We need an electric ducted thruster for small tethered underwater vehicles. We'd make 3,000 a year and sell through dealers to vehicle builders, who also keep spares and do the repairs. They'll be changing propellers on a bench or a boat, so that has to work with hand tools and the duct still bolted to the vehicle. Dealers need their margin, so I want parts and labour under €60.

It runs on 24 V at 220 W. I want at least 35 N ahead with the vehicle held still; astern can be a bit weaker, but the structure must bear 50 N both ways. It works in sea water at 0 to 30 °C, down to 200 m, with the electrics to IP68. After a dive it gets dipped in fresh water and nothing else. Owners will blip it on deck for two or three seconds, and weed will jam it now and then.

It bolts to our existing bracket: a flat face 49 mm from the shaft axis, with four M3 screws 15 mm apart across and 18 mm apart along the shaft. Keep everything inside 110 x 110 mm across and 145 mm long, including whatever supports the cable where it leaves, and under 300 g without the cable. The cable has to be 4.5 mm to suit the hull penetrator, with an MR30 plug soldered on inside. The speed controller sits in the hull: reversible, sensorless, 30 A, and we can set its current limits. No sensors in the thruster, please.

**Design reasoning**

## What 35 N and 200 m ask for

At 200 m the sea presses with 1,025 × 9.81 × 200 = 2.0 MPa. The thrust line is 49 mm from the bracket, so 50 N tips the foot with 2.45 N m. Over the 18 mm screw spacing, that pulls at most 68 N on each of two inserts.

The bracket also limits the propeller. With 1 mm at the tips and a 4 mm duct wall, a 90 mm propeller needs a 50 mm radius and hits the bracket face. An 80 mm one fits: the duct's outside radius is 45.3 mm at the inlet. A 60 mm one would leave only 17 cm² around a 40.5 mm hub, against 40 cm², and need about half as much again in ideal power for 35 N.

Through 40 cm², 42 N needs a jet of √(42 / (1,025 × 0.0040)) = 3.2 m/s and ½ × 42 × 3.2 = 67 W of ideal power. Allowing for blade and duct losses, I take 120 W at the shaft. At 3,500 rpm that is 0.33 N m.

## Keeping water out, or letting it in

| Option | At these limits | Result |
|---|---|---|
| Dry motor, shaft seal | 2.0 MPa on a 4 mm shaft adds 25 N of end load; the lip wears and needs service | Loses |
| Geared motor | Smaller motor, but the gears need an oil-filled, sealed case | Loses |
| Flooded motor, inner rotor | An 18 mm rotor inside a 36 mm stator needs a 39 mm stack for 0.39 N m | Too long |
| Flooded motor, outer rotor | 28 mm stator, 16 mm stack | Chosen |

The chosen motor has no closed air space and no shaft seal. Epoxy encloses the windings and the magnets, and water fills the rest.

## Where the motor hangs

| Option | Consequence |
|---|---|
| Motor fixed to struts moulded in the duct | The cable threads through the duct, and its 12 mm plug must be unsoldered to free the motor |
| Motor on its own four-armed mount in the inlet | A second set of struts, but the drive lifts out with its cable |

I choose the second for the dealers' repairs. Three radial screws hold the mount. The foot nearest the bracket, where no driver reaches, only sits in its pocket. The duct keeps four thin struts for a tail dome that fairs the hub's end.

## Torque against motor

The stator has twelve teeth and the rotor fourteen magnets. The winding gives 217 rpm/V and 0.044 N m/A, with 0.54 Ω between leads.

- Rated: 9 A × 0.044 = 0.396 N m, taken as 0.39, against 0.33 needed. The shear in the magnetic gap is 0.39 / (2π × 0.014² × 0.016) = 20 kPa.
- Speed: (24 − 7.5 × 0.54) × 217 = 4,330 rpm before inductance and iron loss, so 3,500 rpm has some room.
- Heat: 9² × 0.54 = 44 W in the copper. Through 0.3 mm of resin at 0.2 W/(m K) over 14 cm², that is roughly 47 K across the skin alone; the windings run hotter still.
- Jammed at 13 A: 91 W into the 12 g of copper in two phases warms it by 20 K a second. The controller must allow 13 A for 3 s only, then 9 A, and cut off within 1 s when the propeller is jammed.

Iron and magnets are 0.8 mm apart: 0.3 mm of resin on the stator, 0.2 mm on the rotor and 0.3 mm of water.

## Thrust path, both ways

Two flanged polymer bushes, 4 x 5.5 x 6 mm, run in water and need no grease. Ahead, the rotor base bears on one flange; astern, a collar on the shaft bears on the other. The contact ring is 4.6 to 9.5 mm across, so 50 N gives 0.92 MPa, at 1.4 m/s and 3,700 rpm. That has yet to be checked against the bush maker's limit for running in water.

Ahead, the thrust pulls the mount out of its pockets. With the bottom foot free, balance puts nearly all of it on the two side screws, 25 N each. An arm with a chord of 15.5 mm at the pod, 7.5 mm at the duct and 5.5 mm thickness then sees about 5 MPa, which is little for polycarbonate. Astern, the feet press on the pockets' floors.

Motor torque reaches the propeller through two 2.8 mm dogs at 12 mm radius. At 0.56 N m each carries 23 N, or 3.8 MPa in shear. The two M3 screws clamp the propeller and hold it astern.

## Materials and processes at 3,000 a year

The €60 aim decides the large pieces. Duct, struts, dome and foot come out of one mould instead of being machined and joined.

| Piece | Material | Process | What it asks of the shape |
|---|---|---|---|
| Duct | PC | Injection moulded, drilled | Bore opens half a degree toward the inlet; a slide forms the foot |
| Motor mount | PC | Injection moulded, drilled | Draft both ways from the arms' widest line |
| Nose cone | PC | Injection moulded | Drafted screw wells |
| Propeller | PBT-GF30 | Injection moulded, drilled | Parting line follows the blades |
| Motor base | 6061-T6, anodised | Turned, milled | One through bore for both bushes |
| Rotor base | 6061-T6, hard-anodised | Turned, milled | Shaft bore, thrust face and ring seat in one chucking |
| Flux ring | S355, zinc-plated | Turned from tube | Plain ring, buried in resin |
| Shaft | 316 | Turned, milled, ground | 3.95 mm journal |
| Collar | 316 | Turned, cross-tapped | Set screw on the shaft's flat |
| Laminations, 46 | M270-35A | Stamped | 0.35 mm sheet |
| Phase board | FR4 | Etched, drilled | Flat in its bore |

The foot also has two 4 mm holes, 18 mm apart, that open into the bore; nothing may stand out of them.

Bought: magnets, bushes, winding wire, resins, inserts, screws, cable, sleeve and plug. Metal threads use screws with a nylon patch, because liquid lockers crack polycarbonate.

## Getting the cable out dry

The 4.5 mm cable leaves 11 mm below the axis. Its jacket runs 12 mm into the stator's resin. Ahead of that, a rubber sleeve has a 4.7 mm head squeezed into a 4 mm seat as a gland. The sleeve's tapered end stands 16 mm out of the nose and bends with the cable. Inside the resin, the phase board joins the cores to the windings and forms the star point.

## Assembly and service

1. Bond, coat and wind the stack.
2. Solder the cable to the phase board on the motor base, add the stack and pot under vacuum.
3. Press in the bushes.
4. Bond shaft and ring to the rotor base and the magnets into the ring, pot and balance.
5. Pass the shaft through the bushes, set 0.2 mm of end float and lock the collar.
6. Screw on the mount, then the propeller.
7. Heat-set the inserts into the duct's foot, lower the drive into the duct and fit three arm screws, then the nose cone. The plug goes on once the cable is through the hull.

To change a propeller, three arm screws free the drive and two more free the propeller.

## Check against the brief

| Target | Verdict |
|---|---|
| 24 V, 220 W | Input met: 24 × 9 = 216 W; running so continuously isn't shown until the winding temperature is worked out |
| 35 N ahead, held still | To be tested; estimate 42 N. Astern thrust has no estimate yet and must be measured too |
| Bears 50 N both ways | To be proof-tested; stress in the arms is low, but the collar's grip and the bush flanges must be worked out first |
| 200 m, IP68, sea water at 0 to 30 °C | To be tested at 2.2 MPa, with winding temperature |
| Rinse only | No shaft seal or grease to service; corrosion to be tested |
| 110 x 110 x 145 mm | Met: 96.6 x 97.3 x 128 mm over screw heads and sleeve |
| 300 g without cable | To be weighed; the estimate is 255 g, and the drawn pieces sum to about 275 g |
| Bracket, cable and plug | Met: face at 49 mm, four M3 at 15 x 18 mm, 4.5 mm cable, MR30 |
| Propeller change on the vehicle | Access met, five screws; the life of the arm screws' threads is open |
| Two or three seconds on deck | To be tested; the bushes should not run dry beyond 10 s |
| Jams | To be tested; relies on the controller's limits |
| No sensors | Met |
| €60 | Not costed; parts and labour must be priced before release. The one-piece duct, moulded mount and stamped sheets serve it |

Still open:
- The winding has no protection of its own. The buyer must confirm that the controller can keep the 3 s and 1 s limits.
- The arm screws form their threads in plastic, good for perhaps ten refits. Unless repeated refitting proves that enough for the dealers, the mount's feet need metal inserts and machine screws.
- Only friction under the set screw holds the collar astern. Its grip must be worked out from the tightening torque, or the shaft given a dimple for the screw.
- Both vacuum pours need moulds that have yet to be tried; trial castings must be cut open to look for voids.

design.py (build123d, millimetres) builds the pieces and their assembly, and ends with product, the parts list, where each made piece names the folder of its shop programs. Its other words: bodies: what moves as one, the first standing still; joins: how the copies of a body hold; joints: a tree, each at 0 in the pose drawn; cables: drawn only; order: each copy with the way it comes from, and how far; show: about six seconds of the product at work; stands: false if it is held, hung or bolted down; mounted: what a wall, door or bench holds; part_of: the larger machine; in_place: wound, tied or threaded where it sits; carries: the load of its use; yearly: how many are made in a year; spec: the ratings, loads, sizes and flows of such a product; drives: what moves each axis. Part 1 of 2:

FILE: design.py
"""M080 ducted underwater thruster: flooded outer-rotor motor, direct drive, 24 V, 200 m.

Each piece has its z along the shaft, from the tail dome toward the nose, and its +y toward the foot.
A size that ends in _AT is a station on the shaft, measured from the duct's outlet lip.
"""
import functools
from math import cos, pi, radians, sin, sqrt, tan

from build123d import *


DRAFT = 1
FINE_DRAFT = 0.5
LEAD_IN = 0.3
EDGE = 0.2
FIT_PLAY = 0.2  # between a moulded seat and what it locates
WATER_GAP = 1  # between the turning hub and the fixed pods
BOND = 0.04  # play of a glued seat
COATED_BOND = 0.1  # and of one whose faces are then anodised or plated

# Duct
DUCT_D = 90
DUCT_WALL = 4
DUCT_L = 40
OUTLET_LIP = 2.5
INLET_LIP = 4
BORE_R = DUCT_D / 2 - DUCT_WALL
INLET_AT = DUCT_L - INLET_LIP
INLET_R = BORE_R + (INLET_AT - OUTLET_LIP) * tan(radians(FINE_DRAFT))

# Tail dome and its struts
DOME_D = 40.5
DOME_L = 23
DOME_WALL = 2.5
DOME_AT = 0.5
DOME_RIM_AT = 5
ARMS = 4
STRUT_ROOT = (4.2, 6)  # thickness at the dome, and chord
STRUT_TIP = (4, 4.4)  # and at the duct
STRUT_BLEND = 1.2

# Foot; its holes stand symmetrically about the bottom strut
AXIS_HEIGHT = 49
FOOT_W = 29
FOOT_L = 26
FOOT_R = 8
FOOT_AT = 16
INSERT_GRID = (15, 18)  # four M3 for the vehicle's bracket
PIN_HOLE_D = 2
BOLT_HOLE_D = 4  # open into the bore, so nothing may stand out of them
BOLT_HOLE_SPAN = 18
INSERT_D, INSERT_L, INSERT_THREAD = 4, 5, 3  # heat-set insert M3 x 5
INSERT_HOLE_DEPTH = 6
FOOT_CORE_D, FOOT_CORE_DEPTH, FOOT_CORE_GRID = 2.5, 6, (22, 9.5)  # coring beside the bolt holes
FOOT_POCKETS = [(6, 21.5), (10.5, 11.5)]  # cross-shaped coring: widths and lengths
FOOT_POCKET_DEPTH, FOOT_POCKET_R = 4.5, 1.2
KEEL_T = 3  # rib from the foot to the inlet, which takes the mould's gate

# Pockets in the inlet that take the motor mount's feet
PAD_AT = 34.5
PAD_W, PAD_L, PAD_T = 7, 8, 2
PAD_R = BORE_R + PAD_T
PAD_PLAY = 0.1
PAD_OUTER_R = PAD_R - 0.15  # of the feet, clear of the pockets' walls
PAD_LEAD_IN = (0.8, 1.2, 2)  # of a foot: from its back, from each side, and along it
GATE_RELIEF = 0.6  # the bottom foot's back is set in so far, so that the gate's vestige on it clears the pocket's wall

# Screws into the right, left and top feet; the bottom one only sits in its pocket, so the drive comes out with the duct on the vehicle
ARM_SCREW_ANGLES = (0, 180, 270)
ARM_SCREW = (2.5, 10, 6, 1.8)  # washer head, for plastics: thread, length, head diameter, head height
ARM_SCREW_PITCH = 1.1
ARM_SCREW_HOLE_D = 2.7
ARM_PILOT_D, ARM_PILOT_DEPTH = 2.15, 7
SEAT_R = PAD_R + 3.5  # flat seats for their heads, raised on the duct's outside
SEAT_W, SEAT_L, SEAT_RAMP = 9, 8.5, 5
SEAT_EDGE = 2 * ARM_SCREW[0]  # from a screw's centre to its seat's end at the inlet, the side that the thrust ahead bears on

# Propeller
PROP_D = 80
BLADES = 3
PITCH = 72  # right-handed
PROP_ANGLE = 62
TRAILING_TIP_AT = 8.5
BLADE_ROWS = [  # radius, angle of the trailing and of the leading edge, and thickness
    (19, -7, 87, 3.4),
    (22, -4.5, 73, 2.8),
    (25, -2.5, 57.5, 2.5),
    (28, -1.5, 47, 2.3),
    (31, -1, 40, 2.1),
    (34, -0.5, 34.5, 1.9),
    (37, -0.2, 30, 1.7),
    (PROP_D / 2, 0, 26, 1.5),
]
BLADE_EDGE = 0.7

# Its cup hub over the rotor
HUB_D = DOME_D
HUB_L = 27.5
HUB_END = 2
HUB_PLAY, HUB_DRAFT = 0.3, 0.75
HUB_CORNER = 0.4
HUB_AT = DOME_RIM_AT + WATER_GAP
PROP_SCREW = (3, 6, 5.7, 1.65)
PROP_SCREW_SPAN = 16
PROP_SCREW_HOLE_D = 3.4
VENT_D, VENT_SPAN = 5, 21
DOG_HOLE_D, DOG_L, DOG_SPAN = 3, 2.5, 24  # two dogs take the torque both ways, so the screws only clamp

# Rotor
ROTOR_D = 36  # over its resin
ROTOR_AT = HUB_AT + HUB_END
ROTOR_BASE_T = 4
ROTOR_RIM_T, ROTOR_RIM_BARE = 2.5, 0.8  # the potting mould closes on the bare part
PILOT_D, PILOT_L, PILOT_PLAY = 8, 4, 0.08
RING_D, RING_BORE_D, RING_L = 35.4, 33, 22.5
RING_AT = ROTOR_AT + ROTOR_RIM_T
RING_END_COVER = 0.5  # of resin
POLES = 14
MAGNET_T, MAGNET_W, MAGNET_L = 1.7, 5.6, 16
MAGNET_R = RING_BORE_D / 2 - MAGNET_T
MAGNET_AT = ROTOR_AT + 8.5
MAGNET_SKIN = 0.2  # of resin, over their own coat
SKIRT_BORE = 30
COMB_L = 5  # the skirt's fingers stand so far between the magnets
COMB_SLOT = MAGNET_W + COATED_BOND

# Shaft and its water-lubricated flanged bushes
SHAFT_D = 4
JOURNAL_D = SHAFT_D - 0.05
SHAFT_HEAD = (6, 1.5)
SHAFT_AT = ROTOR_AT - PILOT_L
SHAFT_L = 64.5  # under its head
SHAFT_FLAT, SHAFT_FLAT_L = 0.4, 7
BUSH_D, BUSH_L, BUSH_PRESS = 5.5, 6, 0.03
BUSH_FLANGE_D, BUSH_FLANGE_T = 9.5, 0.75
END_FLOAT = 0.2  # set with a feeler gauge
COLLAR_D, COLLAR_L = 11.5, 8  # its screw stands clear of the pod's rim, where a key reaches it
SET_SCREW = (3, 4)

# Stator, 28 x 16
STATOR_D = 28
STATOR_BORE = 12
STATOR_FLAT = 0.5
TEETH = 12
TOOTH_W = 2
YOKE_R = 7.6
TOOTH_R, SHOE_R = 12.6, 13.2  # where the shoe starts, and its underside at the slot's mouth
SLOT_MOUTH = 1.6
SLOT_CORNER = 0.2
SHEET_T, SHEETS = 0.35, 46
STACK_L = SHEETS * SHEET_T  # pressed to this height within 0.2; a sheet is left out if the strip runs thick
STACK_AT = MAGNET_AT + MAGNET_L - STACK_L
STACK_COAT, STACK_COAT_BORE = 0.15, 14.2  # insulates slots and ends; the seat on the base's shoulder stays bare
COIL_ROWS = [(7.8, 0.85), (12.4, 2.05)]  # radius, depth of the winding there
STATOR_SKIN = 0.3  # of resin over the teeth
LEAD_D = 0.6

# Phase board
BOARD_D, BOARD_BORE, BOARD_T = 27.8, 14.2, 1
BOARD_FLAT = 0.6  # in its bore, which turns its pads to the cable
BOARD_AT = STACK_AT + STACK_L + 3.5
CORE_HOLE_D, CORE_HOLE_R = 1.3, 1.55  # three holes round the cable's axis
CORE_ANGLES = (30, 150, 270)
WINDING_HOLE_D, WINDING_HOLE_R = 1.3, 11
START_ANGLES = (60, 120, 180)  # first ends of the phases U, V, W
STAR_ANGLES = (270, 330, 30)  # their last ends

# Ratings at 24 V, held still in sea water: 217 rpm/V, 0.044 N m/A, 0.54 ohm between two leads
VOLTS, RATED_AMPS, PEAK_AMPS = 24, 9, 13
RATED_TORQUE, PEAK_TORQUE, RPM = 0.39, 0.56, 3700
PROOF_THRUST = 50  # newtons that it is built to bear; it gives about 42

# Cable, with a polyurethane jacket
CABLE_D = 4.5
CABLE_R = 11  # below the axis
CORE_D = 1.5  # 0.75 mm2
CORE_R = 0.9  # of a core from the cable's axis
JACKET_AT = BOARD_AT + BOARD_T + 3.5  # where the jacket ends in the resin
POTTED_L = 12  # of the jacket, abraded and degreased
CABLE_HOLE_D = 6.5  # in the flange, filled with resin round the jacket
GLAND_D, GLAND_DEPTH = 9, 4  # seat of the sleeve's head
PLUG = (12, 5.4, 16)  # MR30: width, height, length
PLUG_PITCH, PLUG_PIN_D, PLUG_MOUTH = 3.5, 2, 6
PLUG_PLACE, PLUG_HEADING = (112, 100), -90
CABLE_WAY = [  # points and directions from the sleeve to the plug
    ([29.5, 124, 18], [0.9, 0.35, -0.25]),
    ([71, 130, 10], [0.99, 0.03, -0.15]),
    ([89.5, 129, 7], [0.96, -0.22, -0.16]),
]

# Its sleeve, at its free sizes
SLEEVE_BORE = CABLE_D - 0.3
SLEEVE_HEAD = (8.5, 4.7)  # squeezed by 15%, it fills its seat and closes on the jacket
SLEEVE_D, SLEEVE_L = 6.5, 33
SLEEVE_TIP_D, SLEEVE_TIP_L = 5.2, 16  # the taper, which bends with the cable outside the nose

# Motor base
BASE_AT = ROTOR_AT + ROTOR_BASE_T + BUSH_FLANGE_T
BOARD_SEAT_D = 14
BOARD_STOP_D = 15.5
FLANGE_D, FLANGE_T = 33, 9
WEB_AT = JACKET_AT + POTTED_L + GLAND_DEPTH  # where the flange lies on the mount's web
FLANGE_AT = WEB_AT - FLANGE_T
SPIGOT_D, SPIGOT_L = 12, 2.5
BASE_L = WEB_AT + SPIGOT_L - BASE_AT
BASE_SCREW = (2.5, 8, 5, 2.1)
BASE_SCREW_CIRCLE = 24
BASE_SCREW_HOLE_D = 2.9
BASE_TAP_DRILL, BASE_TAP_DEPTH, BASE_DRILL_DEPTH = 2.05, 6.3, 7.1  # blind, so that the flange is tight under the resin
BASE_DRILL_POINT = 140
PEG_HOLE_D, PEG_HOLE_DEPTH, PEG_R = 3, 2.5, 12
FLOOD_HOLE_D = 2.5  # across the flange: it floods, flushes and drains the tube between the bushes
POTTING_D = 31  # of the stator's resin, past the rotor's end
COLLAR_AT = BASE_AT + BASE_L + BUSH_FLANGE_T + END_FLOAT

# Motor mount
ARM_ROOT = (5.5, 15.5)  # thickness at the pod, and chord
ARM_TIP = (5.5, 7.5)  # and at the duct

# Its pod
ARM_BLEND = 0.8
POD_D = 40
POD_WALL = 2.5
POD_L = 28
POD_WAIST = 9  # its widest line, where the arms stand
WEB_T, WEB_BLEND = SPIGOT_L, 0.8
POD_AT = HUB_AT + HUB_L + WATER_GAP
HOLE_PLAY = 0.3

# Nose cone
NOSE_L = 28
NOSE_WALL = 2.5
NOSE_BLUNT = 8  # how far the tip's round reaches out
LAP_L, LAP_PLAY = 2, 0.4
NOSE_AT = POD_AT + POD_L
NOSE_D = POD_D - 2 * (POD_L - POD_WAIST) * tan(radians(DRAFT))
LAP_R = (NOSE_D - NOSE_WALL + LAP_PLAY / 2) / 2
SPOUT_D, SPOUT_BORE, SPOUT_END, SPOUT_L = 9.5, 7, 27, 18  # round the cable's sleeve
SPOUT_MOUTH = 0.6  # radius that the sleeve bends over
NOSE_SCREW = (2.2, 9.5, 4.2, 1.8)
NOSE_SCREW_SPAN = 25
NOSE_BOSS_D, NOSE_BOSS_HOLE_D, NOSE_BOSS_CORE_D = 5, 1.95, 2.6
PIN_DRAFT = 0.6
NOSE_SCREW_HOLE_D = 2.5
WELL_D, WELL_WALL, WELL_FLOOR = 5, 1.3, 1.5
WELL_Z = 9  # where the screw wells stand on the mount's bosses
NOSE_DRAIN = (4, 1.5)  # width, height

ON_FACE = (Align.CENTER, Align.CENTER, Align.MIN)
UNDER_FACE = (Align.CENTER, Align.CENTER, Align.MAX)


def polar(r, angle):
    return r * cos(radians(angle)), r * sin(radians(angle))


def slope(length, angle=DRAFT):
    return length * tan(radians(angle))


BASE_SCREW_PLACES = [polar(BASE_SCREW_CIRCLE / 2, 45 + 90 * k) for k in range(4)]
PROP_SCREW_PLACES = [polar(PROP_SCREW_SPAN / 2, a) for a in (0, 180)]
VENT_PLACES = [polar(VENT_SPAN / 2, a) for a in (90, 270)]
DOG_PLACES = [polar(DOG_SPAN / 2, a) for a in (45, 225)]
NOSE_SCREW_PLACES = [polar(NOSE_SCREW_SPAN / 2, a) for a in (0, 180)]
CABLE_PLACE = (0, CABLE_R)
PEG_PLACE = (0, -PEG_R)
CORE_PLACES = [(x, CABLE_R + y) for x, y in (polar(CORE_HOLE_R, a) for a in CORE_ANGLES)]
JACKET_PLACES = [(x, CABLE_R + y) for x, y in (polar(CORE_R, a) for a in CORE_ANGLES)]
START_PLACES = [polar(WINDING_HOLE_R, a) for a in START_ANGLES]
STAR_PLACES = [polar(WINDING_HOLE_R, a) for a in STAR_ANGLES]


def half_section(points):
    """A closed (radius, z) outline, ready to revolve."""
    with BuildSketch(Plane.XZ) as section:
        with BuildLine():
            Polyline(points, close=True)
        make_face()
    return section.sketch


def circles(builder, r):
    """The round edges of that radius."""
    return builder.edges().filter_by(GeomType.CIRCLE).filter_by(lambda edge: abs(edge.radius - r) < 1e-4)


def spoke(root, tip, start, end, past):
    """A strut along +x of elliptic sections (thickness, chord) from start to end (radius, z), run on at both ends."""
    with BuildPart() as strut:
        for share in (-past[0] / (end[0] - start[0]), 1 + past[1] / (end[0] - start[0])):
            r, z, thickness, chord = (a + (b - a) * share for a, b in zip((*start, *root), (*end, *tip)))
            with BuildSketch(Plane((r, 0, z), x_dir=(0, 0, 1), z_dir=(1, 0, 0))):
                Ellipse(chord / 2, thickness / 2)
        loft(ruled=True)
    return strut.part


def bore_room():
    """The water way inside the duct's straight wall."""
    with BuildPart() as room:
        revolve(half_section([(0, OUTLET_LIP), (BORE_R, OUTLET_LIP), (INLET_R, INLET_AT), (0, INLET_AT)]), Axis.Z)
    return room.part


FOOT_FACE = Plane((0, AXIS_HEIGHT, FOOT_AT), x_dir=(1, 0, 0), z_dir=(0, -1, 0))
FOOT_RISE = AXIS_HEIGHT - sqrt(BORE_R**2 - (FOOT_W / 2) ** 2)


def foot_block():
    with BuildPart() as foot:
        with BuildSketch(FOOT_FACE):
            RectangleRounded(FOOT_W, FOOT_L, FOOT_R)
        extrude(amount=FOOT_RISE, taper=-DRAFT)
        with Locations((0, 0, OUTLET_LIP)):
            Cylinder(BORE_R + DUCT_WALL / 2, DUCT_L, align=ON_FACE, mode=Mode.SUBTRACT)
    return foot.part


def screw_seat():
    """A flat pad on the duct's outside at +x, drafted both ways from the inlet's widest line."""
    root_r, start, end = PAD_R + PAD_T / 2, PAD_AT + SEAT_EDGE - SEAT_L, PAD_AT + SEAT_EDGE
    with BuildPart() as seat:
        for at, r in ((start - SEAT_RAMP, root_r + EDGE), (start, SEAT_R), (INLET_AT, SEAT_R), (end, SEAT_R)):
            draft = slope(abs(at - INLET_AT), FINE_DRAFT)
            with BuildSketch(Plane.XY.offset(at)):
                with Locations((root_r, 0)):
                    Rectangle(r - draft - root_r, SEAT_W - 4 * draft, align=(Align.MIN, Align.CENTER))
        loft(ruled=True)
    return seat.part


@functools.cache
def duct_moulding():
    """Duct, tail dome, four struts and foot, as they leave the mould."""
    half = DUCT_WALL / 2
    dome_r, skirt = DOME_D / 2, slope(DOME_RIM_AT - DOME_AT, 2 * DRAFT)
    strut = spoke(STRUT_ROOT, STRUT_TIP, (dome_r, DOME_AT), (BORE_R, OUTLET_LIP), (DOME_WALL / 2, half / 2))
    foot, seat = foot_block(), screw_seat()
    with BuildPart() as duct:
        with BuildSketch(Plane.XZ):
            with Locations((BORE_R + half, OUTLET_LIP)):
                Ellipse(half, OUTLET_LIP)
            with Locations((INLET_R + half, INLET_AT)):
                Ellipse(half, INLET_LIP)
            Polygon((BORE_R, OUTLET_LIP), (BORE_R + DUCT_WALL, OUTLET_LIP), (INLET_R + DUCT_WALL, INLET_AT), (INLET_R, INLET_AT), align=None)
        with BuildSketch(Plane.XZ):
            with Locations((0, DOME_AT)):
                Ellipse(dome_r, DOME_L)
                Ellipse(dome_r - DOME_WALL, DOME_L - DOME_WALL, mode=Mode.SUBTRACT)
                Rectangle(DOME_D, DOME_D, align=(Align.MIN, Align.MAX), mode=Mode.INTERSECT)
            Polygon((dome_r - DOME_WALL, DOME_AT), (dome_r, DOME_AT), (dome_r - skirt, DOME_RIM_AT), (dome_r - DOME_WALL + skirt, DOME_RIM_AT), align=None)
        revolve(axis=Axis.Z)
        with PolarLocations(0, ARMS):
            add(strut)
        fillet(duct.edges(Select.NEW), STRUT_BLEND)
        add(foot)
        with BuildSketch(FOOT_FACE):
            with Locations((0, FOOT_L / 2 - EDGE)):
                Rectangle(KEEL_T, INLET_AT - FOOT_AT - FOOT_L / 2 + EDGE, align=(Align.CENTER, Align.MIN))
        extrude(amount=AXIS_HEIGHT - PAD_R - PAD_T / 2, taper=-DRAFT)
        with Locations(*[Rot(0, 0, angle) for angle in ARM_SCREW_ANGLES]):
            add(seat)
        # pockets for the motor mount's feet
        with BuildSketch(Plane.XY.offset(PAD_AT - PAD_L / 2)):
            with PolarLocations(PAD_R - slope(PAD_L / 2), ARMS):
                Rectangle(PAD_W, PAD_W + PAD_PLAY, align=(Align.MAX, Align.CENTER))
        extrude(amount=2 * PAD_L, taper=-DRAFT, mode=Mode.SUBTRACT)
        with BuildSketch(FOOT_FACE):
            with GridLocations(*INSERT_GRID, 2, 2):
                Circle(PIN_HOLE_D / 2)
            with GridLocations(BOLT_HOLE_SPAN, 0, 2, 1):
                Circle(BOLT_HOLE_D / 2)
        extrude(amount=FOOT_RISE, mode=Mode.SUBTRACT)
        # seats of the inserts and the foot's coring
        with BuildSketch(FOOT_FACE):
            with GridLocations(*INSERT_GRID, 2, 2):
                Circle(INSERT_D / 2)
        extrude(amount=INSERT_HOLE_DEPTH, mode=Mode.SUBTRACT)
        with BuildSketch(FOOT_FACE):
            for size in FOOT_POCKETS:
                RectangleRounded(*size, FOOT_POCKET_R)
        extrude(amount=FOOT_POCKET_DEPTH, taper=DRAFT, mode=Mode.SUBTRACT)
        with BuildSketch(FOOT_FACE):
            with GridLocations(*FOOT_CORE_GRID, 2, 2):
                Circle(FOOT_CORE_D / 2)
        extrude(amount=FOOT_CORE_DEPTH, taper=DRAFT, mode=Mode.SUBTRACT)
    return duct.part


def radial(r, z):
    """One place for each arm screw, at that radius, with its z pointing outward."""
    return [Rot(0, 0, angle) * Pos(r, 0, z) * Rot(0, 90, 0) for angle in ARM_SCREW_ANGLES]


@functools.cache
def make_duct():
    moulding = duct_moulding()
    with BuildPart() as duct:
        add(moulding)
        with Locations(*radial(SEAT_R, PAD_AT)):
            Cylinder(ARM_SCREW_HOLE_D / 2, DUCT_WALL, align=UNDER_FACE, mode=Mode.SUBTRACT)
    return duct.part


def helicoid_z(angle):
    """Height of the blade's middle surface over the hub's front face."""
    return TRAILING_TIP_AT - HUB_AT + PITCH * angle / 360


def blade():
    """One blade: face and back lie either side of a helicoid, and meet in a narrow land."""
    chord_shares = [(1 - cos(pi * k / 12)) / 4 + k / 24 for k in range(13)]
    sides = []
    for side in (-1, 1):
        grid = []
        for r, trailing, leading, thickness in BLADE_ROWS:
            row = []
            for u in chord_shares:
                angle = trailing + (leading - trailing) * u
                depth = BLADE_EDGE + (thickness - BLADE_EDGE) * 4 * u * (1 - u)
                row.append((*polar(r, angle), helicoid_z(angle) + side * depth / 2))
            grid.append(row)
        sides.append(Face.make_surface_from_array_of_points(grid, tol=0.005))
    lands = [Face.make_surface_from_curves(a, b) for a, b in zip(sides[0].edges(), sides[1].edges())]
    return Solid(Shell(sides + lands)).fix()


def parting_z(angle):
    """The hub's widest line: it climbs along each blade's root and ramps back before the next."""
    sector, first, last = 360 / BLADES, BLADE_ROWS[0][1] - 1, BLADE_ROWS[0][2] + 1
    angle = (angle - first) % sector + first
    share = (1 - cos(pi * max(angle - last, 0) / (first + sector - last))) / 2
    return helicoid_z(angle - sector * share)


def hub_line(r, height, step=2):
    """A closed curve round the hub, at the height that this function gives for each angle."""
    angles = range(BLADE_ROWS[0][2] + 5 * step, BLADE_ROWS[0][2] + 5 * step + 360, step)
    return Edge.make_spline([Vector(*polar(r, a), height(a)) for a in angles], periodic=True, parameters=list(range(len(angles) + 1)))


@functools.cache
def propeller_moulding():
    """Three blades on a cup that is drafted both ways from its widest line."""
    hub_r, bore_r = HUB_D / 2, (ROTOR_D + HUB_PLAY) / 2
    mouth_r = bore_r + slope(HUB_L - HUB_END, HUB_DRAFT)
    lines = [hub_line(hub_r - LEAD_IN, lambda a: 0), hub_line(hub_r, parting_z), hub_line(hub_r - LEAD_IN, lambda a: HUB_L)]
    hub, one = Solid.make_loft([Wire([line]) for line in lines], ruled=True), blade()
    with BuildPart() as propeller:
        add(hub)
        with PolarLocations(0, BLADES):
            add(one)
        revolve(half_section([(0, HUB_END), (bore_r, HUB_END), (mouth_r, HUB_L - LEAD_IN), (mouth_r + LEAD_IN, HUB_L), (0, HUB_L)]), Axis.Z, mode=Mode.SUBTRACT)
        fillet(circles(propeller, bore_r), HUB_CORNER)
        with Locations((0, 0, HUB_END)), Locations(*DOG_PLACES):
            Cone((DOG_HOLE_D - FIT_PLAY) / 2, (DOG_HOLE_D - FIT_PLAY) / 2 - slope(DOG_L, 2 * DRAFT), DOG_L, align=ON_FACE)
        with Locations(*PROP_SCREW_PLACES):
            Cylinder(PROP_SCREW_HOLE_D / 2, HUB_END, align=ON_FACE, mode=Mode.SUBTRACT)
        with Locations(*VENT_PLACES):
            Cylinder(VENT_D / 2, HUB_END, align=ON_FACE, mode=Mode.SUBTRACT)
    return propeller.part


@functools.cache
def make_propeller():
    moulding = propeller_moulding()
    with BuildPart() as propeller:
        add(moulding)
        Cylinder(PILOT_D / 2, HUB_END, align=ON_FACE, mode=Mode.SUBTRACT)  # centres it on the rotor base
    return propeller.part


POD_BORE_R = POD_D / 2 - POD_WALL
PAD_Z = PAD_AT - POD_AT
GATE_R = PAD_OUTER_R - GATE_RELIEF


def arm_foot(relief=0):
    """The foot at +x, drafted both ways from its middle; the end that enters the pocket is tapered."""
    back, side, lead = PAD_LEAD_IN
    with BuildPart() as foot:
        for z, off_back, off_side in ((-PAD_L / 2, back, side), (lead - PAD_L / 2, relief, 0), (0, relief, 0), (PAD_L / 2, relief, 0)):
            with BuildSketch(Plane.XY.offset(PAD_Z + z)):
                with Locations((BORE_R + slope(abs(z)), 0)):
                    Rectangle(PAD_OUTER_R - BORE_R - off_back - 2 * slope(abs(z)), PAD_W - 2 * (off_side + slope(abs(z))), align=(Align.MIN, Align.CENTER))
        loft(ruled=True)
    return foot.part


@functools.cache
def mount_moulding():
    """Pod with four swept arms, whose feet sit in the pockets of the duct's inlet, as they leave the mould."""
    web, taper = WEB_AT - POD_AT, POD_D / 2 - NOSE_D / 2
    boss = POD_L + WELL_Z - web
    arm = spoke(ARM_ROOT, ARM_TIP, (POD_D / 2, POD_WAIST), (INLET_R, PAD_Z), (POD_WALL / 2, PAD_T / 4))
    foot, gated_foot = arm_foot(), arm_foot(GATE_RELIEF)
    with BuildPart() as mount:
        revolve(half_section([
            (POD_BORE_R + slope(web), 0), (POD_D / 2 - taper, 0), (POD_D / 2, POD_WAIST), (NOSE_D / 2, POD_L),
            (LAP_R + slope(LAP_L), POD_L), (LAP_R, POD_L - LAP_L - EDGE), (POD_BORE_R + slope(POD_L - web - WEB_T - LAP_L), POD_L - LAP_L - EDGE), (POD_BORE_R, web + WEB_T),
            ((SPIGOT_D + FIT_PLAY) / 2, web + WEB_T), ((SPIGOT_D + FIT_PLAY) / 2, web + LEAD_IN),
            ((SPIGOT_D + FIT_PLAY) / 2 + LEAD_IN, web), (POD_BORE_R, web),
        ]), Axis.Z)
        fillet(circles(mount, POD_BORE_R), WEB_BLEND)
        with PolarLocations(0, ARMS):
            add(arm)
        fillet(mount.edges(Select.NEW), ARM_BLEND)
        with Locations(*[Rot(0, 0, angle) for angle in ARM_SCREW_ANGLES]):
            add(foot)
        with Locations(Rot(0, 0, 90)):
            add(gated_foot)
        # bosses for the nose cone, clocking peg and holes of the web
        with Locations((0, 0, web)):
            with Locations(*NOSE_SCREW_PLACES):
                Cone(NOSE_BOSS_D / 2 + slope(boss), NOSE_BOSS_D / 2, boss, align=ON_FACE)
                Cone(NOSE_BOSS_HOLE_D / 2 - slope(boss, PIN_DRAFT), NOSE_BOSS_HOLE_D / 2, boss, align=ON_FACE, mode=Mode.SUBTRACT)
                Cone(NOSE_BOSS_CORE_D / 2 + slope(boss - NOSE_SCREW[1]), NOSE_BOSS_CORE_D / 2, boss - NOSE_SCREW[1], align=ON_FACE, mode=Mode.SUBTRACT)
            with Locations(PEG_PLACE):
                Cone(PEG_HOLE_D / 2 - LEAD_IN, (PEG_HOLE_D - FIT_PLAY) / 2, PEG_HOLE_DEPTH - 1, align=UNDER_FACE)
            with Locations(*BASE_SCREW_PLACES):
                Cylinder(BASE_SCREW_HOLE_D / 2, WEB_T, align=ON_FACE, mode=Mode.SUBTRACT)
            with Locations(CABLE_PLACE):
                Cylinder((SLEEVE_D + HOLE_PLAY) / 2, WEB_T, align=ON_FACE, mode=Mode.SUBTRACT)
    return mount.part


@functools.cache
def make_motor_mount():
    moulding = mount_moulding()
    point = ARM_PILOT_D / 2 * tan(radians(31))
    with BuildPart() as mount:
        add(moulding)
        with Locations(*radial(PAD_OUTER_R, PAD_Z)):
            Cylinder(ARM_PILOT_D / 2, ARM_PILOT_DEPTH, align=UNDER_FACE, mode=Mode.SUBTRACT)
            with Locations((0, 0, -ARM_PILOT_DEPTH)):
                Cone(0, ARM_PILOT_D / 2, point, align=UNDER_FACE, mode=Mode.SUBTRACT)
    return mount.part


def ogive(inset):
    """The nose cone's outside as a solid, or with an inset the room under its wall."""
    r, tip = NOSE_D / 2 - inset, NOSE_L - inset
    with BuildPart() as cone:
        with BuildSketch(Plane.XZ):
            with BuildLine():
                Bezier((r, 0), (r - slope(tip / 2, 2 * DRAFT), tip / 2), (NOSE_BLUNT - inset / 2, tip), (0, tip))
                Polyline((0, tip), (0, 0), (r, 0))
            make_face()
        revolve(axis=Axis.Z)
    return cone.part


def wells(width, z):
    """Two drafted recesses from that height up, round the nose screws and open outward."""
    with BuildPart() as recesses:
        with BuildSketch(Plane.XY.offset(z)):
            with PolarLocations(NOSE_SCREW_SPAN / 2 + WELL_D, 2):
                SlotCenterToCenter(2 * WELL_D, width)
        extrude(amount=NOSE_L - WELL_Z, taper=-DRAFT)
    return recesses.part


@functools.cache
def make_nose_cone():
    """Flooded fairing over the collar and the cable's entry."""
    outside, room, middle = ogive(0), ogive(NOSE_WALL), ogive(NOSE_WALL / 2)
    well_walls, recesses = wells(WELL_D + 2 * WELL_WALL, WELL_Z) & middle, wells(WELL_D, WELL_Z + WELL_FLOOR)
    with BuildPart() as nose:
        add(outside)
        with Locations((*CABLE_PLACE, SPOUT_END)):
            Cone(SPOUT_D / 2 + slope(SPOUT_L), SPOUT_D / 2, SPOUT_L, align=UNDER_FACE)
            Cone(SPOUT_BORE / 2 + slope(SPOUT_L), SPOUT_BORE / 2, SPOUT_L, align=UNDER_FACE, mode=Mode.SUBTRACT)
        fillet(circles(nose, SPOUT_BORE / 2), SPOUT_MOUTH)
        add(room, mode=Mode.SUBTRACT)
        add(well_walls)
        add(recesses, mode=Mode.SUBTRACT)
        outer, inner = LAP_R - LAP_PLAY / 2, NOSE_D / 2 - NOSE_WALL
        revolve(half_section([(inner, 0), (inner + slope(LAP_L), -LAP_L), (outer - EDGE, -LAP_L), (outer, 2 * EDGE - LAP_L), (outer, 0)]), Axis.Z)
        with Locations((0, 0, -LAP_L)):
            Box(NOSE_DRAIN[0], NOSE_D, LAP_L + NOSE_DRAIN[1], align=ON_FACE, mode=Mode.SUBTRACT)
        with Locations((0, 0, WELL_Z)), Locations(*NOSE_SCREW_PLACES):
            Cylinder(NOSE_SCREW_HOLE_D / 2, WELL_FLOOR, align=ON_FACE, mode=Mode.SUBTRACT)
    return nose.part


# The turned pieces, as (radius, z) along their outside
STACK_STOP = STACK_AT + STACK_L - BASE_AT
BOARD_STOP = BOARD_AT + BOARD_T - BASE_AT
FLANGE_Z = FLANGE_AT - BASE_AT
TUBE_R = (STATOR_BORE - COATED_BOND) / 2
BASE_FLATS = [(TUBE_R - STATOR_FLAT, STACK_STOP), (BOARD_SEAT_D / 2 - BOARD_FLAT, BOARD_STOP)]  # from the axis, length
BASE_FRONT = [
    (TUBE_R - LEAD_IN, 0), (TUBE_R, LEAD_IN), (TUBE_R, STACK_STOP), (BOARD_SEAT_D / 2 - EDGE, STACK_STOP), (BOARD_SEAT_D / 2, STACK_STOP + EDGE),
    (BOARD_SEAT_D / 2, BOARD_STOP), (BOARD_STOP_D / 2, BOARD_STOP), (BOARD_STOP_D / 2, FLANGE_Z),
    (FLANGE_D / 2 - LEAD_IN, FLANGE_Z), (FLANGE_D / 2, FLANGE_Z + LEAD_IN),
]
BASE_BACK = [
    (SPIGOT_D / 2 - LEAD_IN, BASE_L), (SPIGOT_D / 2, BASE_L - LEAD_IN), (SPIGOT_D / 2, FLANGE_Z + FLANGE_T),
    (FLANGE_D / 2 - LEAD_IN, FLANGE_Z + FLANGE_T), (FLANGE_D / 2, FLANGE_Z + FLANGE_T - LEAD_IN),
]
SKIRT_R = (RING_BORE_D - COATED_BOND) / 2
MAGNET_STOP = MAGNET_AT - ROTOR_AT
COMB_TOP = MAGNET_STOP + COMB_L
ROTOR_BACK = [(SKIRT_R - LEAD_IN, COMB_TOP), (SKIRT_R, COMB_TOP - LEAD_IN), (SKIRT_R, ROTOR_RIM_T), (RING_D / 2, ROTOR_RIM_T)]
PILOT_R = (PILOT_D - PILOT_PLAY) / 2
ROTOR_FRONT = [(PILOT_R - LEAD_IN, -PILOT_L), (PILOT_R, LEAD_IN - PILOT_L), (PILOT_R, 0), (RING_D / 2 - LEAD_IN, 0), (RING_D / 2, LEAD_IN)]


def chamfered_bore(diameter, start, end):
    """(radius, z) through a bore with a lead-in at both mouths, from its end back to its start."""
    r = diameter / 2
    return [(r + LEAD_IN, end), (r, end - LEAD_IN), (r, start + LEAD_IN), (r + LEAD_IN, start)]


@functools.cache
def make_motor_base():
    """Flange and bearing tube; the tube carries the stator, and its bore (5.5 H7) takes a bush at each end."""
    tap_r, drill_r = BASE_SCREW[0] / 2, BASE_TAP_DRILL / 2
    with BuildPart() as tapped_hole:
        revolve(half_section([
            (0, 0), (tap_r, 0), (tap_r, -BASE_TAP_DEPTH), (drill_r, -BASE_TAP_DEPTH), (drill_r, -BASE_DRILL_DEPTH),
            (0, -BASE_DRILL_DEPTH - drill_r / tan(radians(BASE_DRILL_POINT / 2))),
        ]), Axis.Z)
    with BuildPart() as base:
        revolve(half_section(BASE_FRONT + BASE_BACK[::-1] + chamfered_bore(BUSH_D, 0, BASE_L)), Axis.Z)
        for x, length in BASE_FLATS:
            with Locations((x, 0, 0)):
                Box(STATOR_BORE, STATOR_BORE, length, align=(Align.MIN, Align.CENTER, Align.MIN), mode=Mode.SUBTRACT)
        with Locations(Plane.YZ * Pos(0, FLANGE_Z + FLANGE_T / 2)):
            Cylinder(FLOOD_HOLE_D / 2, 2 * FLANGE_D, mode=Mode.SUBTRACT)
        with Locations((0, 0, FLANGE_Z + FLANGE_T)):
            with Locations(*BASE_SCREW_PLACES):
                add(tapped_hole.part, mode=Mode.SUBTRACT)
            with Locations(CABLE_PLACE):
                Cylinder(CABLE_HOLE_D / 2, FLANGE_T, align=UNDER_FACE, mode=Mode.SUBTRACT)
                Cylinder(GLAND_D / 2, GLAND_DEPTH, align=UNDER_FACE, mode=Mode.SUBTRACT)
            with Locations(PEG_PLACE):
                Cylinder(PEG_HOLE_D / 2, PEG_HOLE_DEPTH, align=UNDER_FACE, mode=Mode.SUBTRACT)
    return base.part


@functools.cache
def make_rotor_base():
    """A cup whose floor takes the thrust ahead; its skirt centres the flux ring and ends in a comb that spaces the magnets and takes their torque."""
    cup = [(SKIRT_BORE / 2, COMB_TOP), (SKIRT_BORE / 2, ROTOR_BASE_T)]
    with BuildPart() as base:
        revolve(half_section(ROTOR_FRONT + ROTOR_BACK[::-1] + cup + chamfered_bore(SHAFT_D, -PILOT_L, ROTOR_BASE_T)), Axis.Z)
        with Locations((0, 0, MAGNET_STOP)), PolarLocations(SKIRT_R, POLES):
            Box(COMB_SLOT, COMB_SLOT, COMB_L, align=ON_FACE, mode=Mode.SUBTRACT)
        with Locations(*PROP_SCREW_PLACES):
            Cylinder(PROP_SCREW[0] / 2, ROTOR_BASE_T, align=ON_FACE, mode=Mode.SUBTRACT)
        with Locations(*VENT_PLACES):
            Cylinder(VENT_D / 2, ROTOR_BASE_T, align=ON_FACE, mode=Mode.SUBTRACT)
        with Locations(*DOG_PLACES):
            Cylinder(DOG_HOLE_D / 2, ROTOR_BASE_T, align=ON_FACE, mode=Mode.SUBTRACT)
    return base.part


@functools.cache
def make_flux_ring():
    """Steel back of the magnets, wholly buried in the rotor's resin."""
    with BuildPart() as ring:
        revolve(half_section([(RING_D / 2, 0), (RING_D / 2, RING_L - EDGE), (RING_D / 2 - EDGE, RING_L)] + chamfered_bore(RING_BORE_D, 0, RING_L)), Axis.Z)
    return ring.part


@functools.cache
def make_shaft():
    """Ground for two 4 mm bushes; its head stops on the rotor base's pilot and takes the thrust astern."""
    with BuildPart() as shaft:
        Cylinder(JOURNAL_D / 2, SHAFT_L, align=ON_FACE)
        Cylinder(SHAFT_HEAD[0] / 2, SHAFT_HEAD[1], align=UNDER_FACE)
        rims = shaft.edges().filter_by(GeomType.CIRCLE).sort_by(Axis.Z)
        chamfer([rims[0], rims[-1]], LEAD_IN)
        with Locations((SHAFT_D / 2 - SHAFT_FLAT, 0, SHAFT_L)):
            Box(SHAFT_D, SHAFT_D, SHAFT_FLAT_L, align=(Align.MIN, Align.CENTER, Align.MAX), mode=Mode.SUBTRACT)
    return shaft.part


@functools.cache
def make_collar():
    """Runs on the nose-side bush's flange under the thrust astern."""
    with BuildPart() as collar:
        Cylinder(COLLAR_D / 2, COLLAR_L, align=ON_FACE)
        Cylinder(SHAFT_D / 2, COLLAR_L, align=ON_FACE, mode=Mode.SUBTRACT)
        chamfer(collar.edges().filter_by(GeomType.CIRCLE), LEAD_IN)
        with Locations(Plane.YZ * Pos(0, COLLAR_L / 2)):
            Cylinder(SET_SCREW[0] / 2, COLLAR_D, align=ON_FACE, mode=Mode.SUBTRACT)
    return collar.part


def slot_outline():
    """One winding slot about +x, open past the stator's rim."""
    side = [Vector(r, -TOOTH_W / 2).rotate(Axis.Z, 180 / TEETH) for r in (YOKE_R, TOOTH_R)]
    half = [(p.X, p.Y) for p in side] + [(SHOE_R, SLOT_MOUTH / 2), (STATOR_D / 2 + SLOT_MOUTH / 2, SLOT_MOUTH / 2)]
    return [(x, -y) for x, y in half] + half[::-1]


@functools.cache
def stator_face():
    with BuildSketch() as slot:
        Polygon(*slot_outline(), align=None)
        fillet(slot.vertices(), SLOT_CORNER)
    with BuildSketch() as face:
        Circle(STATOR_D / 2)
        with PolarLocations(0, TEETH, 180 / TEETH):
            add(slot.sketch, mode=Mode.SUBTRACT)
        Circle(STATOR_BORE / 2, mode=Mode.SUBTRACT)
        with Locations((STATOR_BORE / 2 - STATOR_FLAT, 0)):
            Rectangle(2 * STATOR_FLAT, STATOR_BORE / 2, align=(Align.MIN, Align.CENTER))
    return face.sketch


@functools.cache
def make_lamination():
    """Twelve teeth, and a flat in the bore that takes the motor's torque."""
    with BuildPart() as sheet:
        extrude(stator_face(), amount=SHEET_T)
    return sheet.part


@functools.cache
def stack_coat_face():
    with BuildSketch() as slot:
        Polygon(*slot_outline(), align=None)
        offset(amount=-STACK_COAT, kind=Kind.INTERSECTION)
    with BuildSketch() as face:
        Circle(STATOR_D / 2)
        with PolarLocations(0, TEETH, 180 / TEETH):
            add(slot.sketch, mode=Mode.SUBTRACT)
        Circle(STACK_COAT_BORE / 2, mode=Mode.SUBTRACT)
    return face.sketch


@functools.cache
def make_stack_coat():
    """Epoxy powder fused into the slots and over both ends of the bonded stack, before it is wound."""
    coated, bare = stack_coat_face(), stator_face()
    with BuildPart() as coat:
        extrude(coated.moved(Pos(0, 0, -STACK_COAT)), amount=STACK_L + 2 * STACK_COAT)
        extrude(bare, amount=STACK_L, mode=Mode.SUBTRACT)
    return coat.part


@functools.cache
def make_coil():
    """18 turns on the coated tooth that points along +x, deeper where the slot widens."""
    width, length = TOOTH_W + 2 * STACK_COAT, STACK_L + 2 * STACK_COAT
    with BuildPart() as coil:
        for r, depth in COIL_ROWS:
            with BuildSketch(Plane.YZ.offset(r)):
                with Locations((0, STACK_L / 2)):
                    RectangleRounded(width + 2 * depth, length + 2 * depth, depth)
        loft()
        with Locations((0, 0, STACK_L / 2)):
            Box(STATOR_D, width, length, align=(Align.MIN, Align.CENTER, Align.CENTER), mode=Mode.SUBTRACT)
    return coil.part


@functools.cache
def board_face():
    with BuildSketch() as face:
        Circle(BOARD_D / 2)
        Circle(BOARD_BORE / 2, mode=Mode.SUBTRACT)
        with Locations((BOARD_BORE / 2 - BOARD_FLAT, 0)):
            Rectangle(2 * BOARD_FLAT, BOARD_BORE / 2, align=(Align.MIN, Align.CENTER))
    return face.sketch


@functools.cache
def make_phase_board():
    """Joins the cable's cores to the windings and forms the star point."""
    face = board_face()
    with BuildPart() as board:
        extrude(face, amount=BOARD_T)
        with Locations(*CORE_PLACES):
            Cylinder(CORE_HOLE_D / 2, BOARD_T, align=ON_FACE, mode=Mode.SUBTRACT)
        with Locations(*START_PLACES, *STAR_PLACES):
            Cylinder(WINDING_HOLE_D / 2, BOARD_T, align=ON_FACE, mode=Mode.SUBTRACT)
    return board.part


@functools.cache
def stator_casting():
    """The outside of the stator's resin: slim within the rotor, and stepped up past its end."""
    slim_r, step = STATOR_D / 2 + STATOR_SKIN, POD_AT - BASE_AT
    with BuildPart() as casting:
        revolve(half_section([(0, 0), (slim_r, 0), (slim_r, step), (POTTING_D / 2, step), (POTTING_D / 2, FLANGE_Z), (0, FLANGE_Z)]), Axis.Z)
        with Locations((*CABLE_PLACE, FLANGE_Z)):
            Cylinder(CABLE_HOLE_D / 2, FLANGE_T - GLAND_DEPTH, align=ON_FACE)
    return casting.part


@functools.cache
def make_stator_resin():
    """One vacuum pour round stack, coils, board and the jacket's end, which lies on the tube and its flats all along; its origin is the motor base's."""
    casting, base, coil, coated, board = stator_casting(), make_motor_base(), make_coil(), stack_coat_face(), board_face()
    stack_z, board_z, jacket_z = (at - BASE_AT for at in (STACK_AT, BOARD_AT, JACKET_AT))
    with BuildPart() as resin:
        add(casting)
        Cylinder(BUSH_FLANGE_D / 2, FLANGE_Z, align=ON_FACE, mode=Mode.SUBTRACT)
        add(base, mode=Mode.SUBTRACT)
        extrude(coated.moved(Pos(0, 0, stack_z - STACK_COAT)), amount=STACK_L + 2 * STACK_COAT, mode=Mode.SUBTRACT)
        with Locations((0, 0, stack_z)):
            Cylinder(STACK_COAT_BORE / 2, STACK_L, align=ON_FACE, mode=Mode.SUBTRACT)
            with PolarLocations(0, TEETH):
                add(coil, mode=Mode.SUBTRACT)
        extrude(board.moved(Pos(0, 0, board_z)), amount=BOARD_T, mode=Mode.SUBTRACT)
        with Locations((0, 0, board_z)), Locations(*START_PLACES, *STAR_PLACES):
            Cylinder(LEAD_D / 2 + BOND, board_z - STACK_STOP, align=UNDER_FACE, mode=Mode.SUBTRACT)
        with Locations((*CABLE_PLACE, jacket_z)):
            Cylinder(CABLE_D / 2, FLANGE_Z, align=ON_FACE, mode=Mode.SUBTRACT)
        for start, end in zip(JACKET_PLACES, CORE_PLACES):
            for place, z in ((start, jacket_z), (end, BOARD_STOP)):
                with BuildSketch(Plane((*place, z))):
                    Circle((CORE_D + FIT_PLAY) / 2)
            loft(mode=Mode.SUBTRACT)
    return resin.part


def arc_segment(outer_r):
    """Part of a tube between two parallel sides, centred on +x."""
    with BuildPart() as segment:
        with BuildSketch():
            Circle(outer_r)
            Circle(MAGNET_R, mode=Mode.SUBTRACT)
            Rectangle(ROTOR_D, MAGNET_W, align=(Align.MIN, Align.CENTER), mode=Mode.INTERSECT)
        extrude(amount=MAGNET_L)
    return segment.part


@functools.cache
def make_magnet():
    """Arc segment, magnetised through its thickness; neighbours face opposite ways."""
    return arc_segment((RING_BORE_D - BOND) / 2)


@functools.cache
def rotor_casting():
    """The outside of the rotor's resin, from the bare part of the rotor base's rim to past the ring's end."""
    bore_r, top = MAGNET_R - MAGNET_SKIN, ROTOR_RIM_T + RING_L + RING_END_COVER
    with BuildPart() as casting:
        revolve(half_section([
            (ROTOR_D / 2, ROTOR_RIM_BARE), (ROTOR_D / 2, top - LEAD_IN), (ROTOR_D / 2 - LEAD_IN, top), (bore_r + LEAD_IN, top), (bore_r, top - LEAD_IN),
            (bore_r, ROTOR_BASE_T), (RING_D / 2, ROTOR_RIM_BARE),
        ]), Axis.Z)
    return casting.part


@functools.cache
def make_rotor_resin():
    """One vacuum pour over the magnets and all round the flux ring, lapped onto the rotor base inside and out; its origin is the rotor base's."""
    casting, ring, pocket = rotor_casting(), make_flux_ring(), arc_segment(RING_BORE_D / 2)
    with BuildPart() as resin:
        add(casting)
        revolve(half_section([
            (0, 0), (RING_D / 2, 0), (RING_D / 2, ROTOR_RIM_T + LEAD_IN), (RING_BORE_D / 2, ROTOR_RIM_T + LEAD_IN), (RING_BORE_D / 2, COMB_TOP),
            (SKIRT_BORE / 2, COMB_TOP), (SKIRT_BORE / 2, ROTOR_BASE_T), (0, ROTOR_BASE_T),
        ]), Axis.Z, mode=Mode.SUBTRACT)
        with Locations((0, 0, ROTOR_RIM_T)):
            add(ring, mode=Mode.SUBTRACT)
        with Locations((0, 0, MAGNET_STOP)), PolarLocations(0, POLES):
            add(pocket, mode=Mode.SUBTRACT)
    return resin.part


def make_bush():
    """Flanged plain bearing 4 x 5.5 x 6; z = 0 is the underside of its flange."""
    r, length = (BUSH_D + BUSH_PRESS) / 2, BUSH_L - BUSH_FLANGE_T
    with BuildPart() as bush:
        revolve(half_section([
            (SHAFT_D / 2, -BUSH_FLANGE_T), (BUSH_FLANGE_D / 2, -BUSH_FLANGE_T), (BUSH_FLANGE_D / 2, 0), (r, 0), (r, length - LEAD_IN), (r - LEAD_IN, length), (SHAFT_D / 2, length),
        ]), Axis.Z)
    return bush.part


def make_foot_insert():
    with BuildPart() as insert:
        Cylinder(INSERT_D / 2, INSERT_L, align=UNDER_FACE)
        Cylinder(INSERT_THREAD / 2, INSERT_L, align=UNDER_FACE, mode=Mode.SUBTRACT)
    return insert.part


def make_cable_sleeve():
    """Gland and bend relief, stretched onto the cable; the base screws squeeze its head between its seat and the mount's web."""
    head_r, head_t, end = SLEEVE_HEAD[0] / 2, SLEEVE_HEAD[1], GLAND_DEPTH + SLEEVE_L
    with BuildPart() as sleeve:
        revolve(half_section([
            (SLEEVE_BORE / 2, 0), (head_r, 0), (head_r, head_t), (SLEEVE_D / 2, head_t), (SLEEVE_D / 2, end),
            (SLEEVE_TIP_D / 2, end + SLEEVE_TIP_L), (SLEEVE_BORE / 2, end + SLEEVE_TIP_L),
        ]), Axis.Z)
    return sleeve.part


def make_plug():
    """MR30, keyed by its one square side; the cable enters at z = 0."""
    width, height, length = PLUG
    with BuildPart() as plug:
        with BuildSketch() as outline:
            SlotOverall(width, height)
            Rectangle(width / 2, height, align=(Align.MIN, Align.CENTER))
        extrude(amount=length)
        with BuildSketch(Plane.XY.offset(length)):
            add(offset(outline.sketch, -2 * LEAD_IN, mode=Mode.PRIVATE))
            with GridLocations(PLUG_PITCH, 0, 3, 1):
                Circle(PLUG_PIN_D / 2, mode=Mode.SUBTRACT)
        extrude(amount=-PLUG_MOUTH, mode=Mode.SUBTRACT)
    return plug.part


def screw(thread, length, head_d, head_h, point, socket=0):
    """A round-headed screw with a hexagon socket of that size, or else a cross recess."""
    with BuildPart() as part:
        with BuildSketch(Plane.XZ):
            with BuildLine():
                tip = max(thread / 2 - point, 0.2)
                Polyline((0.27 * head_d, head_h), (0, head_h), (0, -length), (tip, -length), (thread / 2, point - length), (thread / 2, 0), (head_d / 2, 0), (head_d / 2, 0.3 * head_h))
                RadiusArc((head_d / 2, 0.3 * head_h), (0.27 * head_d, head_h), -0.8 * head_h)
            make_face()
        revolve(axis=Axis.Z)
        with BuildSketch(Plane.XY.offset(head_h)):
            if socket:
                RegularPolygon(socket / 2, 6, major_radius=False)
            else:
                with PolarLocations(0, 2, angular_range=180):
                    Rectangle(0.5 * head_d, 0.12 * head_d)
        extrude(amount=-0.6 * head_h, mode=Mode.SUBTRACT)
    return part.part


def make_propeller_screw():
    return screw(*PROP_SCREW, point=0.35, socket=2)


def make_base_screw():
    return screw(*BASE_SCREW, point=0.3)


def make_arm_screw():
    return screw(*ARM_SCREW, point=0.5)


def make_nose_screw():
    return screw(*NOSE_SCREW, point=1.75)


def make_set_screw():
    thread, length = SET_SCREW
    with BuildPart() as part:
        Cylinder(thread / 2, length, align=UNDER_FACE)
        chamfer(part.edges().sort_by(Axis.Z)[0], 0.35)
        with BuildSketch():
            RegularPolygon(thread / 4, 6, major_radius=False)
        extrude(amount=-0.4 * length, mode=Mode.SUBTRACT)
    return part.part


def station(at, angle=0, place=(0, 0)):
    """Where a piece lies: at that station of the shaft, turned about it, and off it by place."""
    return Location((0, 0, AXIS_HEIGHT), (-90, 0, 0)) * Rot(0, 0, angle) * Pos(*place, at)


def spot(at, place=(0, 0)):
    return [place[0], at, AXIS_HEIGHT - place[1]]

PLUG_AT = [*PLUG_PLACE, PLUG[1] / 2]
PLUG_WAY = [*polar(1, PLUG_HEADING), 0]

if __name__ == "__main__":
    turned, head_first = -PROP_ANGLE, Rot(180, 0, 0)
    insert, bush = make_foot_insert(), make_bush()
    propeller_screw, base_screw, arm_screw, nose_screw = make_propeller_screw(), make_base_screw(), make_arm_screw(), make_nose_screw()
    assembly = Compound(children=[
        station(0) * make_duct(),  # Duct-1
        *[Pos(0, FOOT_AT, 0) * place * head_first * insert for place in GridLocations(*INSERT_GRID, 2, 2)],  # Foot insert
        station(POD_AT) * make_motor_mount(),  # Motor mount-1
        *[station(0) * place * arm_screw for place in radial(SEAT_R, PAD_AT)],  # Arm screw
        station(NOSE_AT) * make_nose_cone(),  # Nose cone-1
        *[station(NOSE_AT + WELL_Z + WELL_FLOOR, 0, place) * nose_screw for place in NOSE_SCREW_PLACES],  # Nose screw
        station(BASE_AT) * make_motor_base(),  # Motor base-1
        *[station(WEB_AT + WEB_T, 0, place) * base_screw for place in BASE_SCREW_PLACES],  # Base screw
        *[station(STACK_AT + SHEET_T * k) * make_lamination() for k in range(SHEETS)],  # Lamination
        station(STACK_AT) * make_stack_coat(),  # Stack coat-1
        *[station(STACK_AT, 360 / TEETH * k) * make_coil() for k in range(TEETH)],  # Coil
        station(BOARD_AT) * make_phase_board(),  # Phase board-1
        station(BASE_AT) * make_stator_resin(),  # Stator resin-1
        station(WEB_AT - GLAND_DEPTH, 0, CABLE_PLACE) * make_cable_sleeve(),  # Cable sleeve-1
        Location(Plane(PLUG_AT, x_dir=(*polar(1, PLUG_HEADING + 90), 0), z_dir=PLUG_WAY)) * make_plug(),  # Plug-1
        station(BASE_AT) * bush,  # Bush-1
        station(BASE_AT + BASE_L) * head_first * bush,  # Bush-2
        station(SHAFT_AT, turned) * make_shaft(),  # Shaft-1
        station(ROTOR_AT, turned) * make_rotor_base(),  # Rotor base-1
        station(RING_AT, turned) * make_flux_ring(),  # Flux ring-1
        *[station(MAGNET_AT, turned + 360 / POLES * k) * make_magnet() for k in range(POLES)],  # Magnet
        station(ROTOR_AT, turned) * make_rotor_resin(),  # Rotor resin-1
        station(COLLAR_AT, turned) * make_collar(),  # Collar-1
        station(COLLAR_AT + COLLAR_L / 2, turned, (SHAFT_D / 2 - SHAFT_FLAT + SET_SCREW[1], 0)) * Rot(0, 90, 0) * make_set_screw(),  # Set screw-1
        station(HUB_AT, turned) * make_propeller(),  # Propeller-1
        *[station(HUB_AT, turned, place) * head_first * propeller_screw for place in PROP_SCREW_PLACES],  # Propeller screw
    ])


def copies(name, count):
    return [f"{name}-{k + 1}" for k in range(count)]


AHEAD, ASTERN = [0, 1, 0], [0, -1, 0]
LAMINATIONS, COILS, MAGNETS = copies("Lamination", SHEETS), copies("Coil", TEETH), copies("Magnet", POLES)
STAINLESS = {"material": "stainless steel 316", "finish": "stainless steel"}
BLACK = "#232830 plastic"
COIL_END_AT = STACK_AT + STACK_L + STACK_COAT + COIL_ROWS[0][1]


def locked(standard, screw_sizes, pitch):
    """An A4 screw with a nylon patch on its thread, since liquid lockers crack polycarbonate; in aluminium it is set in insulating PTFE paste."""
    thread = {"male": True, "d": screw_sizes[0], "pitch": pitch, "from": [0, 0, 0], "to": [0, 0, -screw_sizes[1]]}
    return {"bought": f"{standard} A4 with nylon locking patch", **STAINLESS, "threads": [thread]}


product = {
    "name": "M080 underwater thruster",
    "yearly": 3000,
    "part_of": "underwater vehicle (ROV)",
    "stands": False,
    "mounted": ["Duct-1"],
    "pieces": {
        "Duct": {"folder": "duct", "material": "PC", "finish": BLACK},
        "Motor mount": {"folder": "motor_mount", "material": "PC", "finish": BLACK},
        "Nose cone": {"folder": "nose_cone", "material": "PC", "finish": BLACK},
        "Propeller": {"folder": "propeller", "material": "PBT-GF30", "finish": BLACK},
        "Motor base": {"folder": "motor_base", "material": "aluminium 6061-T6", "finish": "anodised aluminium"},
        "Rotor base": {"folder": "rotor_base", "material": "aluminium 6061-T6", "finish": "hard anodised aluminium"},
        "Flux ring": {"folder": "flux_ring", "material": "structural steel S355", "finish": "zinc steel"},
        "Shaft": {"folder": "shaft", **STAINLESS},
        "Collar": {"folder": "collar", **STAINLESS},
        # the strip comes with bonding varnish on both sides
        "Lamination": {"folder": "lamination", "material": "electrical steel M270-35A", "finish": "steel"},
        "Phase board": {"folder": "phase_board", "material": "FR4", "finish": "green plastic"},
        "Coil": {"bought": "enamelled copper winding wire 0.53 mm class H, 18 turns of the 24 V 220 W brushless motor's stator", "material": "copper", "finish": "copper", "grams": 1.5},
        "Stack coat": {"bought": "epoxy resin powder for insulating motor slots, class H", "material": "epoxy", "finish": "green plastic", "grams": 0.8},
        "Magnet": {"bought": "NdFeB N42SH arc magnet 16 x 5.6 x 1.7, nickel and epoxy coated", "material": "NdFeB", "finish": "nickel", "grams": 1.13},
        "Stator resin": {"bought": "epoxy potting resin, Shore D80", "material": "epoxy", "finish": "clear", "grams": 12},
        "Rotor resin": {"bought": "epoxy coating resin, Shore D80", "material": "epoxy", "finish": "black plastic", "grams": 2.3},
        # they need no grease and cannot rust; after a dive the thruster is dipped whole in fresh water
        "Bush": {"bought": "flanged polymer plain bearing for use under water, 4 x 5.5 x 6, flange 9.5 x 0.75", "material": "PPS", "finish": "grey plastic", "grams": 0.2},
        "Cable sleeve": {"bought": "EPDM strain relief sleeve with gland head for 4.5 mm cable", "material": "rubber EPDM", "finish": "black rubber"},
        # a dry plug: it is soldered on once the cable has passed the hull's penetrator, which is the vehicle's
        "Plug": {"bought": "MR30 keyed three-pole plug 15 A", "material": "PA6", "finish": "black plastic", "grams": 2},
        "Foot insert": {"bought": "INSERT M3x5", **STAINLESS},
        "Propeller screw": locked("ISO7380 M3x6", PROP_SCREW, 0.5),
        "Base screw": locked("ISO7045 M2.5x8", BASE_SCREW, 0.45),
        "Set screw": locked("ISO4026 M3x4", SET_SCREW, 0.5),
        "Arm screw": {"bought": "washer-head thread-forming screw for plastics 2.5 x 10, A4", **STAINLESS, "threads": [
            {"male": True, "d": ARM_SCREW[0], "pitch": -ARM_SCREW_PITCH, "from": [0, 0, 0], "to": [0, 0, -ARM_SCREW[1]]},
        ]},
        "Nose screw": {"bought": "TAPPING 2.2x9.5", **STAINLESS},
    },
    "bodies": {
        "housing": ["Duct-1"],
        "rotor": ["Shaft-1", "Rotor base-1", "Flux ring-1", *MAGNETS, "Rotor resin-1", "Collar-1", "Set screw-1", "Propeller-1", *copies("Propeller screw", 2)],
    },
    "joins": [
        # the inserts are knurled and melted in
        *[[name, "Duct-1", "press"] for name in copies("Foot insert", 4)],
        *[[name, other, "glue"] for name, other in zip(LAMINATIONS, LAMINATIONS[1:])],
        *[[name, "Motor base-1", "glue"] for name in LAMINATIONS],
        *[[name, "Stack coat-1", "glue"] for name in (LAMINATIONS[0], LAMINATIONS[-1])],
        *[[name, "Stator resin-1", "glue"] for name in [*COILS, "Stack coat-1", "Phase board-1", "Motor base-1"]],
        *[[name, "Motor base-1", "press"] for name in copies("Bush", 2)],
        # epoxy fills these two seats, and with the anodic film keeps the unlike metals apart and dry
        *[[name, "Rotor base-1", "glue"] for name in ("Shaft-1", "Flux ring-1")],
        ["Rotor resin-1", "Rotor base-1", "glue"],
        *[[name, "Flux ring-1", "glue"] for name in [*MAGNETS, "Rotor resin-1"]],
    ],
    "joints": [{"name": "propeller", "type": "hinge", "on": "housing", "moves": "rotor", "at": spot(BASE_AT), "axis": AHEAD}],
    "drives": [{"joint": "propeller", "by": ["Coil-1", "Magnet-1"], "rated": RATED_TORQUE, "peak": PEAK_TORQUE, "speed": RPM * 6, "brake": False}],
    "carries": [{"on": ["Propeller-1"], "newtons": PROOF_THRUST, "way": way} for way in (AHEAD, ASTERN)],
    # Supply: one rail, 24 V DC, 9 A rated and 13 A peak, from the vehicle through its 15 A fuse and main switch, which is the stop.
    # Driver: the vehicle's reversible 30 A sensorless controller, inside the hull. It allows 13 A for 3 s and then 9 A,
    # cuts off within 1 s when a jammed propeller gives no back EMF, and stops on loss of signal.
    # Motor: plug (15 A) - cable 3 x 0.75 mm2 - phase board J1 - J2 - four coils a phase - star point J3.
    # There is no brake, encoder, sensor or fan.
    # Each phase is one wire, wound A a b B C c a A B b c C round the teeth; only its two ends are drawn
    "cables": [
        {"d": CABLE_D, "finish": "black plastic", "through": [
            ["housing", spot(JACKET_AT, CABLE_PLACE), AHEAD],
            ["housing", spot(WEB_AT + SLEEVE_L + SLEEVE_TIP_L, CABLE_PLACE), AHEAD],
            *[["housing", point, way] for point, way in CABLE_WAY],
            ["housing", PLUG_AT, PLUG_WAY],
        ]},
        *[{"d": CORE_D, "finish": colour, "through": [["housing", spot(BOARD_AT + BOARD_T, pad), AHEAD], ["housing", spot(JACKET_AT, core), AHEAD]]}
          for pad, core, colour in zip(CORE_PLACES, JACKET_PLACES, ("blue rubber", "green rubber", "white rubber"))],
        *[{"d": LEAD_D, "finish": "copper", "through": [["housing", spot(COIL_END_AT, pad), AHEAD], ["housing", spot(BOARD_AT + BOARD_T, pad), AHEAD]]}
          for pad in START_PLACES + STAR_PLACES],
    ],
